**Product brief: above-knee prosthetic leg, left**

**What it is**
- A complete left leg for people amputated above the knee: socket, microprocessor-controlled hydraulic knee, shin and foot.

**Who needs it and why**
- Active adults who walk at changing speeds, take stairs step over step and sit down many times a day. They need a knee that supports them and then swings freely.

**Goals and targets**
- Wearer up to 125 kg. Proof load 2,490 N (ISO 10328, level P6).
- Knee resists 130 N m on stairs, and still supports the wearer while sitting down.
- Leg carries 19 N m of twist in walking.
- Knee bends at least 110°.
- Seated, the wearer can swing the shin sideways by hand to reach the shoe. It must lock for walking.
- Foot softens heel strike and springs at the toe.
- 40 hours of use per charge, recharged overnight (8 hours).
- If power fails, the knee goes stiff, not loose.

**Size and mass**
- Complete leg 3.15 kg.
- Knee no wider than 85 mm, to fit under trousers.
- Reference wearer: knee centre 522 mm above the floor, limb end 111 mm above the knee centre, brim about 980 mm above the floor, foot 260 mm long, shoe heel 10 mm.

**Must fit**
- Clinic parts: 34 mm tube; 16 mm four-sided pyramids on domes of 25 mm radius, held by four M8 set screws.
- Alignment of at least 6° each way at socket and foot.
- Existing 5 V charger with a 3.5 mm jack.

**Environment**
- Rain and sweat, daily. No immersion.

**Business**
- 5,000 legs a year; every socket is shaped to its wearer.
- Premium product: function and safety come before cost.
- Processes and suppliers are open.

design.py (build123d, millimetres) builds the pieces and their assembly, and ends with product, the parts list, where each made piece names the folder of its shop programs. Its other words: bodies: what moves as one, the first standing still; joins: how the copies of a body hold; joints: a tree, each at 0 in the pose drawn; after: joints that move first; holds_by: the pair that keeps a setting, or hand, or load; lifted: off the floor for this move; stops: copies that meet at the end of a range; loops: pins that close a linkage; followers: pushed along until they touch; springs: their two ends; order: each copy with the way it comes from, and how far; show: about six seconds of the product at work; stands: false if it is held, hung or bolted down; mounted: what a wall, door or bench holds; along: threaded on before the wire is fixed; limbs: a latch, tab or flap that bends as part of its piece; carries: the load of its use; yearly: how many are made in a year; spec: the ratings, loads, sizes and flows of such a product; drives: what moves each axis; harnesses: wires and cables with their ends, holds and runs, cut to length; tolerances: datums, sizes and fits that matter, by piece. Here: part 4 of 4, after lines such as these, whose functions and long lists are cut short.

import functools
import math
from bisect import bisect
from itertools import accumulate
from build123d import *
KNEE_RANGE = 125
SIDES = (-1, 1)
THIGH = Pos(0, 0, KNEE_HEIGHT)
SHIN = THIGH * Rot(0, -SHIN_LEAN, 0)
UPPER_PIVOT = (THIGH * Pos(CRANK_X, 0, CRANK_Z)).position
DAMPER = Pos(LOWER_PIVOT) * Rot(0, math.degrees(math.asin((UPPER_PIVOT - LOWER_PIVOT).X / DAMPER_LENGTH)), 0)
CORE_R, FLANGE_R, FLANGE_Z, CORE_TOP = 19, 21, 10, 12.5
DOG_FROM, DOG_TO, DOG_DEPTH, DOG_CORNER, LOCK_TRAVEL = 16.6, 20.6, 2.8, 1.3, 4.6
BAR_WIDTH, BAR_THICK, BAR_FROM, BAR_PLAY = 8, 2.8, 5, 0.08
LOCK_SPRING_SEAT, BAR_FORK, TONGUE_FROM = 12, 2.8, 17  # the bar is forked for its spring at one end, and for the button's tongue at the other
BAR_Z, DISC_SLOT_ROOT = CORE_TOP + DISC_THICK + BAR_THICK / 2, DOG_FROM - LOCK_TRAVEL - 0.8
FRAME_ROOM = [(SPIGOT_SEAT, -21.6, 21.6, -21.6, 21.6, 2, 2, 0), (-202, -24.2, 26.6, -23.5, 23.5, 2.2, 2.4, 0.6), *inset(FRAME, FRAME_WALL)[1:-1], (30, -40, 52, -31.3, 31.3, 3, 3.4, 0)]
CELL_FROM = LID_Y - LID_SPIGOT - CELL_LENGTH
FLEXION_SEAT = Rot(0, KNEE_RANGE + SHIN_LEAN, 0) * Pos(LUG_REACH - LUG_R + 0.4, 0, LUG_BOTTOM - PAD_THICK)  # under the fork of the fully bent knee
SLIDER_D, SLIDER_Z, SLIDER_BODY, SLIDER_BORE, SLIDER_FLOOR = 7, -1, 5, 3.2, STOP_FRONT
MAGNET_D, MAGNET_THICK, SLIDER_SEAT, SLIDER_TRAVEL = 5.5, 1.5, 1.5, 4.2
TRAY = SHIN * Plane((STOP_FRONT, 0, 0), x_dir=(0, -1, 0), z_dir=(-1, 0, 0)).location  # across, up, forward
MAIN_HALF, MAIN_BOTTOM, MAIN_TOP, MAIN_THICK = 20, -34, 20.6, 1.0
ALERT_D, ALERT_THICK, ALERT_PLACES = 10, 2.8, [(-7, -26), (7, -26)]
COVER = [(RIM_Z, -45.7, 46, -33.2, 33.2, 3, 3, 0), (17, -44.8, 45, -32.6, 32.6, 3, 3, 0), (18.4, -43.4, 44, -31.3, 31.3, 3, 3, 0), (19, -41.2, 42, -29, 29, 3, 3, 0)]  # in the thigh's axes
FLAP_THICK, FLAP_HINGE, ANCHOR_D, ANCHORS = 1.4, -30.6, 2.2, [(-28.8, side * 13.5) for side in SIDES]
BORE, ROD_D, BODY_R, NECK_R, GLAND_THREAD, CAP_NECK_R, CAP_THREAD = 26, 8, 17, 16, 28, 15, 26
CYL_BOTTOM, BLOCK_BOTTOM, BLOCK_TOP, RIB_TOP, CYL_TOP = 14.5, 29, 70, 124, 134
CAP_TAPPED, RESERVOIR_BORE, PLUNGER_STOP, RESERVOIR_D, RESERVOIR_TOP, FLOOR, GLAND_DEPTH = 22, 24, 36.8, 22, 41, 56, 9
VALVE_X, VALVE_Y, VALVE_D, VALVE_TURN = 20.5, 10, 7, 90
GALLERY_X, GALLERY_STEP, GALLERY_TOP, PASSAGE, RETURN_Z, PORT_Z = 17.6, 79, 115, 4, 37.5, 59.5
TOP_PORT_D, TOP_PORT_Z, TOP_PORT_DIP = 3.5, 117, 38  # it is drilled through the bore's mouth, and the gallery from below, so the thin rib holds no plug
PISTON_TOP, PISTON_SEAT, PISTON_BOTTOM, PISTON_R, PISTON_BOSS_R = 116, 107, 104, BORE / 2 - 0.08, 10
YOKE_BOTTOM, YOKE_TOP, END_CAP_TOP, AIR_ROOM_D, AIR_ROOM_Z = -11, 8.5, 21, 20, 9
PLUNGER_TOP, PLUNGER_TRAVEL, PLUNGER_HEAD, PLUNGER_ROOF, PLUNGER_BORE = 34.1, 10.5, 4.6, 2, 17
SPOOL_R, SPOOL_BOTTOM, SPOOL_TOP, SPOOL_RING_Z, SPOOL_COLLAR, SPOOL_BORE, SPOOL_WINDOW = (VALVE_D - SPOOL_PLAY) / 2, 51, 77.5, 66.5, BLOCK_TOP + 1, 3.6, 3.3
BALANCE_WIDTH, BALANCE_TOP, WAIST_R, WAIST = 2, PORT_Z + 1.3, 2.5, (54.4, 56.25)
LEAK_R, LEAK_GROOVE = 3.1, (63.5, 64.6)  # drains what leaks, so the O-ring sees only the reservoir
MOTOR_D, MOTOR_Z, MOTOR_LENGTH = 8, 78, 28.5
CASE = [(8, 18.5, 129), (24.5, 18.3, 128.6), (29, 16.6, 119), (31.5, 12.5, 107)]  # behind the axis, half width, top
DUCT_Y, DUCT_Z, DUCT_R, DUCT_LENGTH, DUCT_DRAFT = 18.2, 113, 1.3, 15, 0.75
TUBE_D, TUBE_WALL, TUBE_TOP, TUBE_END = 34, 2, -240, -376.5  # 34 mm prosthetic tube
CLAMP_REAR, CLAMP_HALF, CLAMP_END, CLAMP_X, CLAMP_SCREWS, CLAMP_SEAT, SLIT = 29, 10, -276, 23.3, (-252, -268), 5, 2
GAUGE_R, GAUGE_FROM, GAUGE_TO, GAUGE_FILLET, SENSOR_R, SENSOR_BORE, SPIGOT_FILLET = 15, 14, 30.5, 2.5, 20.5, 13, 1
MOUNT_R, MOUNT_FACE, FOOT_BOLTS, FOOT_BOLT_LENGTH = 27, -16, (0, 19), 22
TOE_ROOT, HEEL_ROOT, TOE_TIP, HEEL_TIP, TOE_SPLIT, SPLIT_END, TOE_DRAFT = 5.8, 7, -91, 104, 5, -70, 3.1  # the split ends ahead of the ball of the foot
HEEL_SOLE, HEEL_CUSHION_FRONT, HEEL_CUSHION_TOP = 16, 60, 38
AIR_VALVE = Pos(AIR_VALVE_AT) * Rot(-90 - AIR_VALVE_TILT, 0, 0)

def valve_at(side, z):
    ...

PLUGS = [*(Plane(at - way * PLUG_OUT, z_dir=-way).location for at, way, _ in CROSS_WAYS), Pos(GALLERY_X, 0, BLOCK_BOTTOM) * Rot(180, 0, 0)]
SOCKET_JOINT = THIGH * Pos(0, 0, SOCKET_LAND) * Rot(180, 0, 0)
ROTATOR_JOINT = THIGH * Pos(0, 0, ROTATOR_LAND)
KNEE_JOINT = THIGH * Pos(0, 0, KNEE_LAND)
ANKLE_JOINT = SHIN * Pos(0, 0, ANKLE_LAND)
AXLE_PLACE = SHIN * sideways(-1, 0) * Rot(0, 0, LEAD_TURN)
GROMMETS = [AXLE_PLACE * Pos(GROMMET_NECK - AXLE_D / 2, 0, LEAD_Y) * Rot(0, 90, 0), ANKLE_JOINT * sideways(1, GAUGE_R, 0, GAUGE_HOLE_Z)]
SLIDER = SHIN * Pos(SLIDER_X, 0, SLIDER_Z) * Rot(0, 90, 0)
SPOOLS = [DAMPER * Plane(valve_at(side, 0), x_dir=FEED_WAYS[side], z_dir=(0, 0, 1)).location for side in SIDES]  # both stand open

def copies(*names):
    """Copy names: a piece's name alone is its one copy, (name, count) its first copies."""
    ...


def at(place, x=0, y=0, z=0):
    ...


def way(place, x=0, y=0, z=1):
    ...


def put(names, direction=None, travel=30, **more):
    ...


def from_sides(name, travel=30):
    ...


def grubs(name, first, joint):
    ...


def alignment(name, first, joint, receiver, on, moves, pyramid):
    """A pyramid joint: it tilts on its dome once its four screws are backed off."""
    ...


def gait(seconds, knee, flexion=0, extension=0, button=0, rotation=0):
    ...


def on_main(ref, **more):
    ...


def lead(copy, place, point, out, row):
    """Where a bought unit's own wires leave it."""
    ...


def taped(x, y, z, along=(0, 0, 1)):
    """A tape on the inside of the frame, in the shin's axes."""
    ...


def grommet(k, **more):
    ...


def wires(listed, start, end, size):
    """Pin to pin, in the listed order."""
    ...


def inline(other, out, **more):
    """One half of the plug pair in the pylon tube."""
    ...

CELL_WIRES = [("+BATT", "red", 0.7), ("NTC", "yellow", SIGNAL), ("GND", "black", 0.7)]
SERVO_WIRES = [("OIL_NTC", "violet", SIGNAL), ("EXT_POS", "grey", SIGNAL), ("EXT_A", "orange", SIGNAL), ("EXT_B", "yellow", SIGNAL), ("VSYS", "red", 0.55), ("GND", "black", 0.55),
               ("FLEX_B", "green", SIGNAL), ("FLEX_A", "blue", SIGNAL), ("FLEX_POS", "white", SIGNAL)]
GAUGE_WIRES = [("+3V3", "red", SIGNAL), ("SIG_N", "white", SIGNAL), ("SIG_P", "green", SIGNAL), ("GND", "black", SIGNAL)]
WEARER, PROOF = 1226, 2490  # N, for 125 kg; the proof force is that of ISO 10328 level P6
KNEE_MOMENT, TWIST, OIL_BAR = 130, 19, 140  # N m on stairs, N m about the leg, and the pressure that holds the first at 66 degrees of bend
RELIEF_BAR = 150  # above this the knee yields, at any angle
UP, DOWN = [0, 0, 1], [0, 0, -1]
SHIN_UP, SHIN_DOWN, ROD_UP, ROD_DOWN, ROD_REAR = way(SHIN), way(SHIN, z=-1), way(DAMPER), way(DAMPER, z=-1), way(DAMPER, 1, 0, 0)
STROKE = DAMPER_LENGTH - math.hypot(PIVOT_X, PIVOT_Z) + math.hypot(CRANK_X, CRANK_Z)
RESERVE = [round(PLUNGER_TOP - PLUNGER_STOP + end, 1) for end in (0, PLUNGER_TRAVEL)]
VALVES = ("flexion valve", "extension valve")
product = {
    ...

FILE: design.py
    "joints": [
        *alignment("socket", 1, SOCKET_JOINT, "adapters", "socket", "adapters", "Socket adapter-1"),
        {"name": "button", "type": "slide", "on": "adapters", "moves": "button", "at": at(KNEE_JOINT, 0, DOG_FROM, BAR_Z), "axis": [0, -1, 0], "range": [0, LOCK_TRAVEL]},
        {"name": "rotation", "type": "hinge", "on": "adapters", "moves": "head", "at": at(KNEE_JOINT, z=FLANGE_Z), "axis": UP, "after": {"button": LOCK_TRAVEL},
         "holds_by": ["Lock bar-1", "Rotator core-1"]},
        # The wearer swings the knee and the oil brakes it; the head meets a pair of pads at each end, and behind the front pair the bridge's land
        {"name": "knee", "type": "hinge", "on": "head", "moves": "shin", "at": at(THIGH), "axis": [0, -1, 0], "range": [0, KNEE_RANGE], "lifted": True, "holds_by": "load"},
        {"name": "damper pivot", "type": "hinge", "on": "shin", "moves": "cylinder", "at": at(DAMPER), "axis": [0, -1, 0], "range": [-0.8, 11.5]},
        # The rod is deepest at dead centre, beyond the sitting angle. From there on the extension valve stays open, and the spring keeps the shin tucked in
        {"name": "damper stroke", "type": "slide", "on": "cylinder", "moves": "rod", "at": at(DAMPER, z=CYL_TOP), "axis": ROD_DOWN, "range": [0, round(STROKE + 0.1, 1)]},
        {"name": "reservoir", "type": "slide", "on": "cylinder", "moves": "plunger", "at": at(DAMPER, z=PLUNGER_TOP - PLUNGER_HEAD), "axis": ROD_DOWN, "range": RESERVE, "holds_by": "load"},
        {"name": "angle slider", "type": "slide", "on": "shin", "moves": "slider", "at": at(SLIDER, z=-2), "axis": way(SLIDER), "range": [0, SLIDER_TRAVEL]},
        *({"name": valve, "type": "hinge", "on": "cylinder", "moves": valve, "at": at(place, z=PORT_Z), "axis": ROD_UP, "range": [0, VALVE_TURN]} for valve, place in zip(VALVES, SPOOLS)),
        # The loosened tube has no stop and also slides out; half a turn each way gives every setting
        {"name": "toe-out", "type": "hinge", "on": "shin", "moves": "pylon", "at": at(SHIN, z=CLAMP_SCREWS[0]), "axis": SHIN_UP, "range": [-180, 180],
         "holds_by": ["Clamp collar-1", "Pylon tube-1"]},
        *alignment("ankle", 5, ANKLE_JOINT, "pylon", "pylon", "foot", "Foot pyramid-1"),
    ],
    "limbs": [{"name": "flap", "of": "Port flap-1", "box": [[-50, -20, -3], [FLAP_HINGE, 20, 3]], "at": at(THIGH, FLAP_HINGE, 0, COVER[-1][0] + FLAP_THICK), "axis": [0, 1, 0], "range": [0, 90]}],
    "loops": [{"between": ["rod", "head"], "at": list(UPPER_PIVOT), "axis": [0, 1, 0]}],
    "stops": [{"joint": "knee", "at": 0, "between": ["Knee head-1", "Extension pad-1"]}, {"joint": "knee", "at": KNEE_RANGE, "between": ["Knee head-1", "Flexion pad-1"]},
              *({"joint": "reservoir", "at": end, "between": ["Plunger-1", stop]} for end, stop in zip(RESERVE, ("Cylinder-1", "End cap-1"))),
              {"joint": "button", "at": 0, "between": ["Lock bar-1", "Rotator top-1"]},
              {"joint": "button", "at": LOCK_TRAVEL, "between": ["Lock bar-1", "Rotator top-1"]}],
    "followers": [{"joint": "angle slider", "between": ["Angle slider-1", "Knee head-1"], "toward": 1}],
    "springs": [{"copy": "Extension spring-1", "from": ["cylinder", at(DAMPER, z=FLOOR)], "to": ["rod", at(DAMPER, z=PISTON_SEAT)]},
                {"copy": "Reservoir spring-1", "from": ["cylinder", at(DAMPER, z=AIR_ROOM_Z)], "to": ["plunger", at(DAMPER, z=PLUNGER_TOP - PLUNGER_ROOF)]},
                {"copy": "Slider spring-1", "from": ["shin", at(SHIN, SLIDER_FLOOR, 0, SLIDER_Z)], "to": ["slider", at(SLIDER, z=SLIDER_SEAT)]},
                {"copy": "Lock spring-1", "from": ["adapters", at(KNEE_JOINT, 0, BAR_FROM - LOCK_TRAVEL, BAR_Z)], "to": ["button", at(KNEE_JOINT, 0, LOCK_SPRING_SEAT, BAR_Z)]}],
    # The motors turn the valves only. The spools are balanced, so they turn under the full pressure too; the speed is that at the rated torque.
    "drives": [{"joint": valve, "by": [f"Valve motor-{k + 1}", f"Valve motor shaft-{k + 1}"], "rated": 0.03, "peak": 0.045, "speed": 320, "brake": False} for k, valve in enumerate(VALVES)],
    # Rails: VSYS, 3.7 V 0.7 A, from the cell through a 1 A fuse; +3V3, 20 mA, from a regulator on each board; VCHG, 5 V 0.3 A, from the socket under the flap.
    # Valve motors: a DRV8837 each on the servo board, by the motor leads. Valve sensors: on that board, by the servo lead. Knee angle sensor: on the main board.
    # Gauges: an INA333, by the pylon and knee leads. Beeper and vibrator: a transistor each, by the alert leads.
    # The damper's thermistor: on the servo board, by the servo lead. When the oil runs hot the processor warns, and then sets the valves stiff until it has cooled.
    # There is no stop button. The processor reads the cell's voltage, warns, and sets the valves stiff before it runs flat; if the supply breaks, a capacitor powers that last move.
    # Both boards have a conformal coat, and their sockets are filled with sealing gel once they are plugged. Water that runs in leaves by the frame's drain.
    # The leads to the main board have service loops
    "harnesses": [
        {"name": "Cell leads", "after": "Cell-1",  # the grommet rides on them, and is pushed home once the plug has passed the axle's hole
         "ends": {"cell": lead("Cell-1", AXLE_PLACE, (-2, 0, -CELL_FROM), (0, 0, 1), (0, 1, 0)), "main": on_main("J3")},
         "holds": {"grommet": grommet(1, after="Grommet-1")},
         "runs": [["cell", 13, "grommet", 110, at(SHIN, -6, -27, -55), at(SHIN, -24, -18, -68), "main"]],
         "wires": wires(CELL_WIRES, "cell", "main", "AWG28 PTFE")},
        {"name": "Alert leads", "after": "Board nut-1",
         "ends": {"main": on_main("J6"),
                  **{name: lead(f"{name}-1", TRAY, (x, y - ALERT_D / 2, -0.9), (0, -1, 0), (1, 0, 0)) for name, (x, y) in zip(("Beeper", "Vibrator"), ALERT_PLACES)}},
         "runs": [["main", 27, at(TRAY, 0, MAIN_BOTTOM - 6, -2), "Beeper"], ["main", 25, at(TRAY, 7, MAIN_BOTTOM - 9, 1.5), "Vibrator"]],
         "wires": [["BEEP", "main.1", "Beeper.2", "AWG30 PTFE black", 0.08], ["VSYS", "main.2", "Beeper.1", "AWG30 PTFE red", 0.08],
                   ["VSYS", "main.3", "Vibrator.1", "AWG30 PTFE red", 0.08], ["VIBE", "main.4", "Vibrator.2", "AWG30 PTFE blue", 0.08]]},
        *({"name": f"Motor leads {k}", "after": "Valve motor-2",
           "ends": {"motor": lead(f"Valve motor-{k}", DAMPER, valve_at(side, MOTOR_Z + MOTOR_LENGTH), (0, 0, 1), (0, 1, 0)),
                    "pads": {"board": "Servo board-1", "ref": f"J{k + 1}", "out": way(DAMPER, 0.4, 0, 1)}},
           "runs": [["motor", 21, at(DAMPER, 24, side * VALVE_Y, 110), "pads"]],
           "wires": [[f"{net}_P", "motor.1", "pads.1", "AWG32 PTFE red", 0.2], [f"{net}_N", "motor.2", "pads.2", "AWG32 PTFE black", 0.2]]}
          for k, (side, net) in enumerate(zip(SIDES, ("FLEX", "EXT")), 1)),
        {"name": "Servo lead", "after": "Valve motor-2",  # it hangs in a loop beside the cylinder, which rocks
         "ends": {"servo": {"board": "Servo board-1", "ref": "J1"}, "main": on_main("J4")},
         "holds": {"duct": {"by": "Servo case-1", "at": at(DAMPER, CASE[0][0] + 3, DUCT_Y, DUCT_Z), "along": ROD_REAR}},
         "runs": [["servo", 34, at(DAMPER, 26.5, 6, 111), at(DAMPER, 20, 15, DUCT_Z), "duct", 140, at(SHIN, -8, 21, -112), at(SHIN, -23, 15, -75), "main"]],
         "wires": wires(SERVO_WIRES, "servo", "main", "AWG30 flex")},
        {"name": "Knee lead", "after": "Knee frame-1",  # taped through the open back and the open end of the empty frame
         "ends": {"main": on_main("J5"), "plug": inline("Pylon lead", SHIN_UP)},
         "holds": {f"tape {k}": taped(x + 1, 0, z, (-0.09, 0, 1)) for k, (z, x, *_) in enumerate((FRAME_ROOM[4], FRAME_ROOM[2]), 1)},
         "runs": [["main", 120, at(SHIN, -29, -3, -76), at(SHIN, -28, -8, -52), at(SHIN, -31, 6, -62), "tape 1", 88.5, "tape 2", 122, at(SHIN, -11, 0, TUBE_TOP), "plug"]],
         "wires": wires(GAUGE_WIRES, "main", "plug", "AWG30 flex")},
        {"name": "Pylon lead", "after": "Grommet-2",  # the slack is stowed in the tube
         "ends": {"gauge": lead("Gauge foil-1", ANKLE_JOINT, (0, GAUGE_R + 2.8, 18), (0, 0, 1), (1, 0, 0)), "plug": inline("Knee lead", SHIN_DOWN, fitted_in_place=True)},
         "holds": {"grommet": grommet(2)},
         "runs": [["gauge", 11, "grommet"], {"via": ["grommet", 150, "plug"], "cover": "twisted"}],
         "wires": wires(GAUGE_WIRES, "gauge", "plug", "AWG30 flex")},
    ],
    # "opened": O-rings, sock and foot shell are stretched over their places
    # The alignment screws get thread locker once the leg is set
    "order": [
        {"group": "air valve", "steps": [put("Air valve-1"), put("Socket O-ring-1", in_place="opened")]},
        put("Socket frame-1"), put("Socket adapter-1", DOWN), put(copies(("Plate screw", 4)), UP, 360), put("Inner socket-1", UP, 360), put("Liner button-1", UP, 360),
        put("Valve seat-1", way(AIR_VALVE)), put("End pad-1", UP, 360), put("@air valve", way(AIR_VALVE)),
        put("Double adapter-1", DOWN), *grubs("Alignment screw", 1, SOCKET_JOINT),
        {"group": "core", "steps": [put("Rotator core-1"), put("Rotator ring-1", DOWN), *grubs("Core screw", 1, KNEE_JOINT)[1:3]]},
        {"group": "rotator", "steps": [put("Rotator top-1"), put("Lock bar-1", DOWN), put("Lock spring-1", DOWN), put("Thrust disc-1", DOWN), put("@core", DOWN),
                                       put("Rotator bowl-1", DOWN), put("Button bezel-1", [0, 1, 0]), put("Release button-1", [0, 1, 0])]},
        {"group": "eye", "steps": [put("Rod eye-1"), put("Lined bush-2", [0, 1, 0])]},
        {"group": "piston", "steps": [put("Piston-1"), put("Piston O-ring-1", in_place="opened"), put("Slide ring-1", in_place="opened"), put("Guide band-1", in_place="opened")]},
        {"group": "rod", "steps": [put("Rod guide-1"), put("Rod seal-1", ROD_DOWN), put("Seal ring-1", ROD_DOWN), put("Lined bush-1", ROD_UP), put("Wiper-1", ROD_UP),
                                   put("Guide O-ring-1", in_place="opened"), put("Piston rod-1", ROD_UP, 60), put("@piston", ROD_DOWN), put("@eye", ROD_UP)]},
        *({"group": valve, "steps": [put(f"Valve spool-{k + 1}"), put(f"Spool O-ring-{k + 1}", in_place="opened"), put(f"Valve magnet-{k + 1}", ROD_UP)]} for k, valve in enumerate(VALVES)),
        {"group": "plunger", "steps": [put("Plunger-1"), put("Plunger O-ring-1", in_place="opened")]},
        {"group": "end cap", "steps": [put("End cap-1"), *from_sides("Pivot bush"), put("Cap nut-1", ROD_UP), put("Reservoir spring-1", ROD_UP)]},
        {"group": "head", "steps": [put("Knee head-1"), put("Knee pyramid-1", UP), put("Post pin-1", UP),
                                    *(put([f"Bearing cup-{k + 1}", f"Bearing needles-{k + 1}"], [0, side, 0]) for k, side in enumerate(SIDES))]},
        {"group": "damper", "steps": [
            put("Cylinder-1"), put("Check spring-1", ROD_DOWN, 50), put("Check ball-1", ROD_DOWN, 50), put("Check seat-1", ROD_DOWN, 50), put("Relief valve-1", ROD_UP, 100),
            put("Check ball-2", ROD_REAR), put("Check spring-2", ROD_REAR), put("Check plug-1", ROD_REAR),
            *(put(f"Passage plug-{k + 1}", way(DAMPER * place)) for k, place in enumerate(PLUGS)), put("@plunger", ROD_DOWN), put("@end cap", ROD_DOWN),
            put("Extension spring-1", ROD_UP, 90), put("@rod", ROD_UP, 50),
            *(put(f"@{valve}", ROD_UP, 90) for valve in VALVES),
            put("Motor holder-1", ROD_UP, 70), put("Servo board-1", ROD_REAR), put(copies(("Servo screw", 2)), ROD_REAR),
            # A filling head over the check plug draws a vacuum, charges the oil until a probe in the breather finds the plunger at its place, and seats the plug;
            # the oil is not among the pieces
            *(put([f"Valve motor-{k}", f"Valve motor shaft-{k}"], ROD_UP, 70) for k in (1, 2)),
            put("Case seal-1", ROD_REAR), put("Servo case-1", ROD_REAR), *from_sides("Case screw"), put("@head", [-1, 0, 0]), put("Upper pin-1", [0, -1, 0], 45)]},
        {"group": "slider", "steps": [put("Angle slider-1"), put("Slider magnet-1", way(TRAY))]},
        {"group": "electronics", "steps": [put("Board tray-1"), put(["Beeper-1", "Vibrator-1"], way(TRAY, z=-1)), put("Main board-1", way(TRAY)),
                                           put(copies(("Board screw", 2)), way(TRAY, z=-1)), put(copies(("Board nut", 2)), way(TRAY))]},
        {"group": "knee", "steps": [
            put("Knee frame-1"), put("Clamp collar-1", SHIN_DOWN), *from_sides("Pivot insert"), put("Rattle pad-1", path=[[-15, 0, 0], [0, 0, 180]]),
            put(copies(("Extension pad", 2)), SHIN_UP), put(copies(("Flexion pad", 2)), way(SHIN * FLEXION_SEAT), 8), *from_sides("Axle insert"),
            put("@damper", path=[[-8, 0, 60], [0, 0, 170]]), put(copies(("Thrust washer", 2)), UP, 50),
            put("Knee axle-1", [0, -1, 0], 80), put("Lower pin-1", [0, -1, 0], 65), *from_sides("Pivot screw"),
            put("Cell-1", [0, -1, 0], 75), put("Grommet-1", path=[[6 * v for v in way(GROMMETS[0])], [0, -20, 0]]), put("Cell pad-1", [0, -1, 0]), *from_sides("Axle cap"),
            *(put(name, path=[[forward * v for v in way(TRAY)], [60 * v for v in SHIN_UP]]) for name, forward in (("@slider", 10), ("Slider spring-1", 8), ("@electronics", 2))),
            put("Top cover-1", UP), put(copies(("Cover screw", 2)), UP), put("Port flap-1", UP), put("@rotator", path=[[-2, 2, 3], [0, 0, 20]]), *grubs("Core screw", 1, KNEE_JOINT)[::3]]},
        put("@knee", DOWN), *grubs("Adapter screw", 1, ROTATOR_JOINT),
        {"group": "pylon", "steps": [put("Sensor body-1"), put("Gauge foil-1", in_place="wound"), put("Grommet-2", [0, 1, 0]), put("Pylon tube-1", SHIN_UP, 40),
                                     put("Sensor sleeve-1", SHIN_UP, 170)]},
        put("@pylon", SHIN_DOWN, 50), put(copies(("Clamp screw", 2)), [0, 1, 0]),
        {"group": "foot", "steps": [put("Foot pyramid-1"), put("Toe leaf-1", SHIN_DOWN), put("Ankle pad-1", SHIN_DOWN), put(copies(("Leaf spacer", 2)), SHIN_DOWN),
                                    put("Heel leaf-1", SHIN_DOWN, 100), put(copies(("Foot bolt", 2)), path=[[v * (FOOT_BOLT_LENGTH + 1) for v in SHIN_DOWN], [0, 50, 0]]),
                                    put("Heel cushion-1", DOWN), put("Sock-1", in_place="opened"), put("Foot shell-1", in_place="opened"), put("Foot cap-1", UP)]},
        put("@foot", SHIN_DOWN), *grubs("Alignment screw", 5, ANKLE_JOINT),
    ],

    "show": [*[gait(0.4, 15, flexion=65), gait(0.4, 0), gait(0.5, 58), gait(0.5, 0, extension=60)] * 2, gait(1, 110, flexion=50), gait(0.2, 110, button=LOCK_TRAVEL),
             gait(0.6, 110, button=LOCK_TRAVEL, rotation=70), gait(0.6, 110, button=LOCK_TRAVEL), gait(0.2, 110), gait(0.8, 0)],
    "tolerances": {"Cylinder": {"features": [{"at": list(valve_at(side, LEAK_GROOVE[0])), "d": VALVE_D, "size": "H5", "ra": 0.4} for side in SIDES]},
                   "Valve spool": {"features": [{"at": [0, 0, z], "d": 2 * SPOOL_R, "size": "js5", "ra": 0.2}
                                                for z in (WAIST[0] - 1, LEAK_GROOVE[0] - 1, LEAK_GROOVE[1] + 0.5, SPOOL_RING_Z + 1.5)]}},
    "carries": [{"on": ["Foot pyramid-1"], "newtons": WEARER, "way": UP}],
    "stands": False,
    "mounted": ["Inner socket-1"],  # on the wearer's thigh
    "spec": {"grams": 3150, "size": [260, None, 980], "volts": 3.7, "run_hours": 40,
             "flows": [{"of": "oil", "bar": OIL_BAR, "in": at(DAMPER, x, 0, z), "out": at(DAMPER, 8, 0, RETURN_Z), "open": {valve: 0}, "shut": {valve: VALVE_TURN}, "bore": 3}
                       for valve, x, z in zip(VALVES, (0, BORE / 2), (FLOOR + 10, TOP_PORT_Z))],
             "loads": [{"in": "Cylinder-1", "bar": RELIEF_BAR}, {"on": "Foot pyramid-1", "newtons": PROOF, "way": UP},
                       {"joint": "knee", "newton_metres": KNEE_MOMENT}, {"joint": "rotation", "newton_metres": TWIST},
                       *({"on": f"{name} leaf-1", "newtons": PROOF, "way": UP, "at": [x, y, z]} for name, x, y, z in (("Toe", TOE_TIP + 5, 10, 8.3), ("Heel", HEEL_TIP - 5, 0, HEEL_CUSHION_TOP)))]},
}
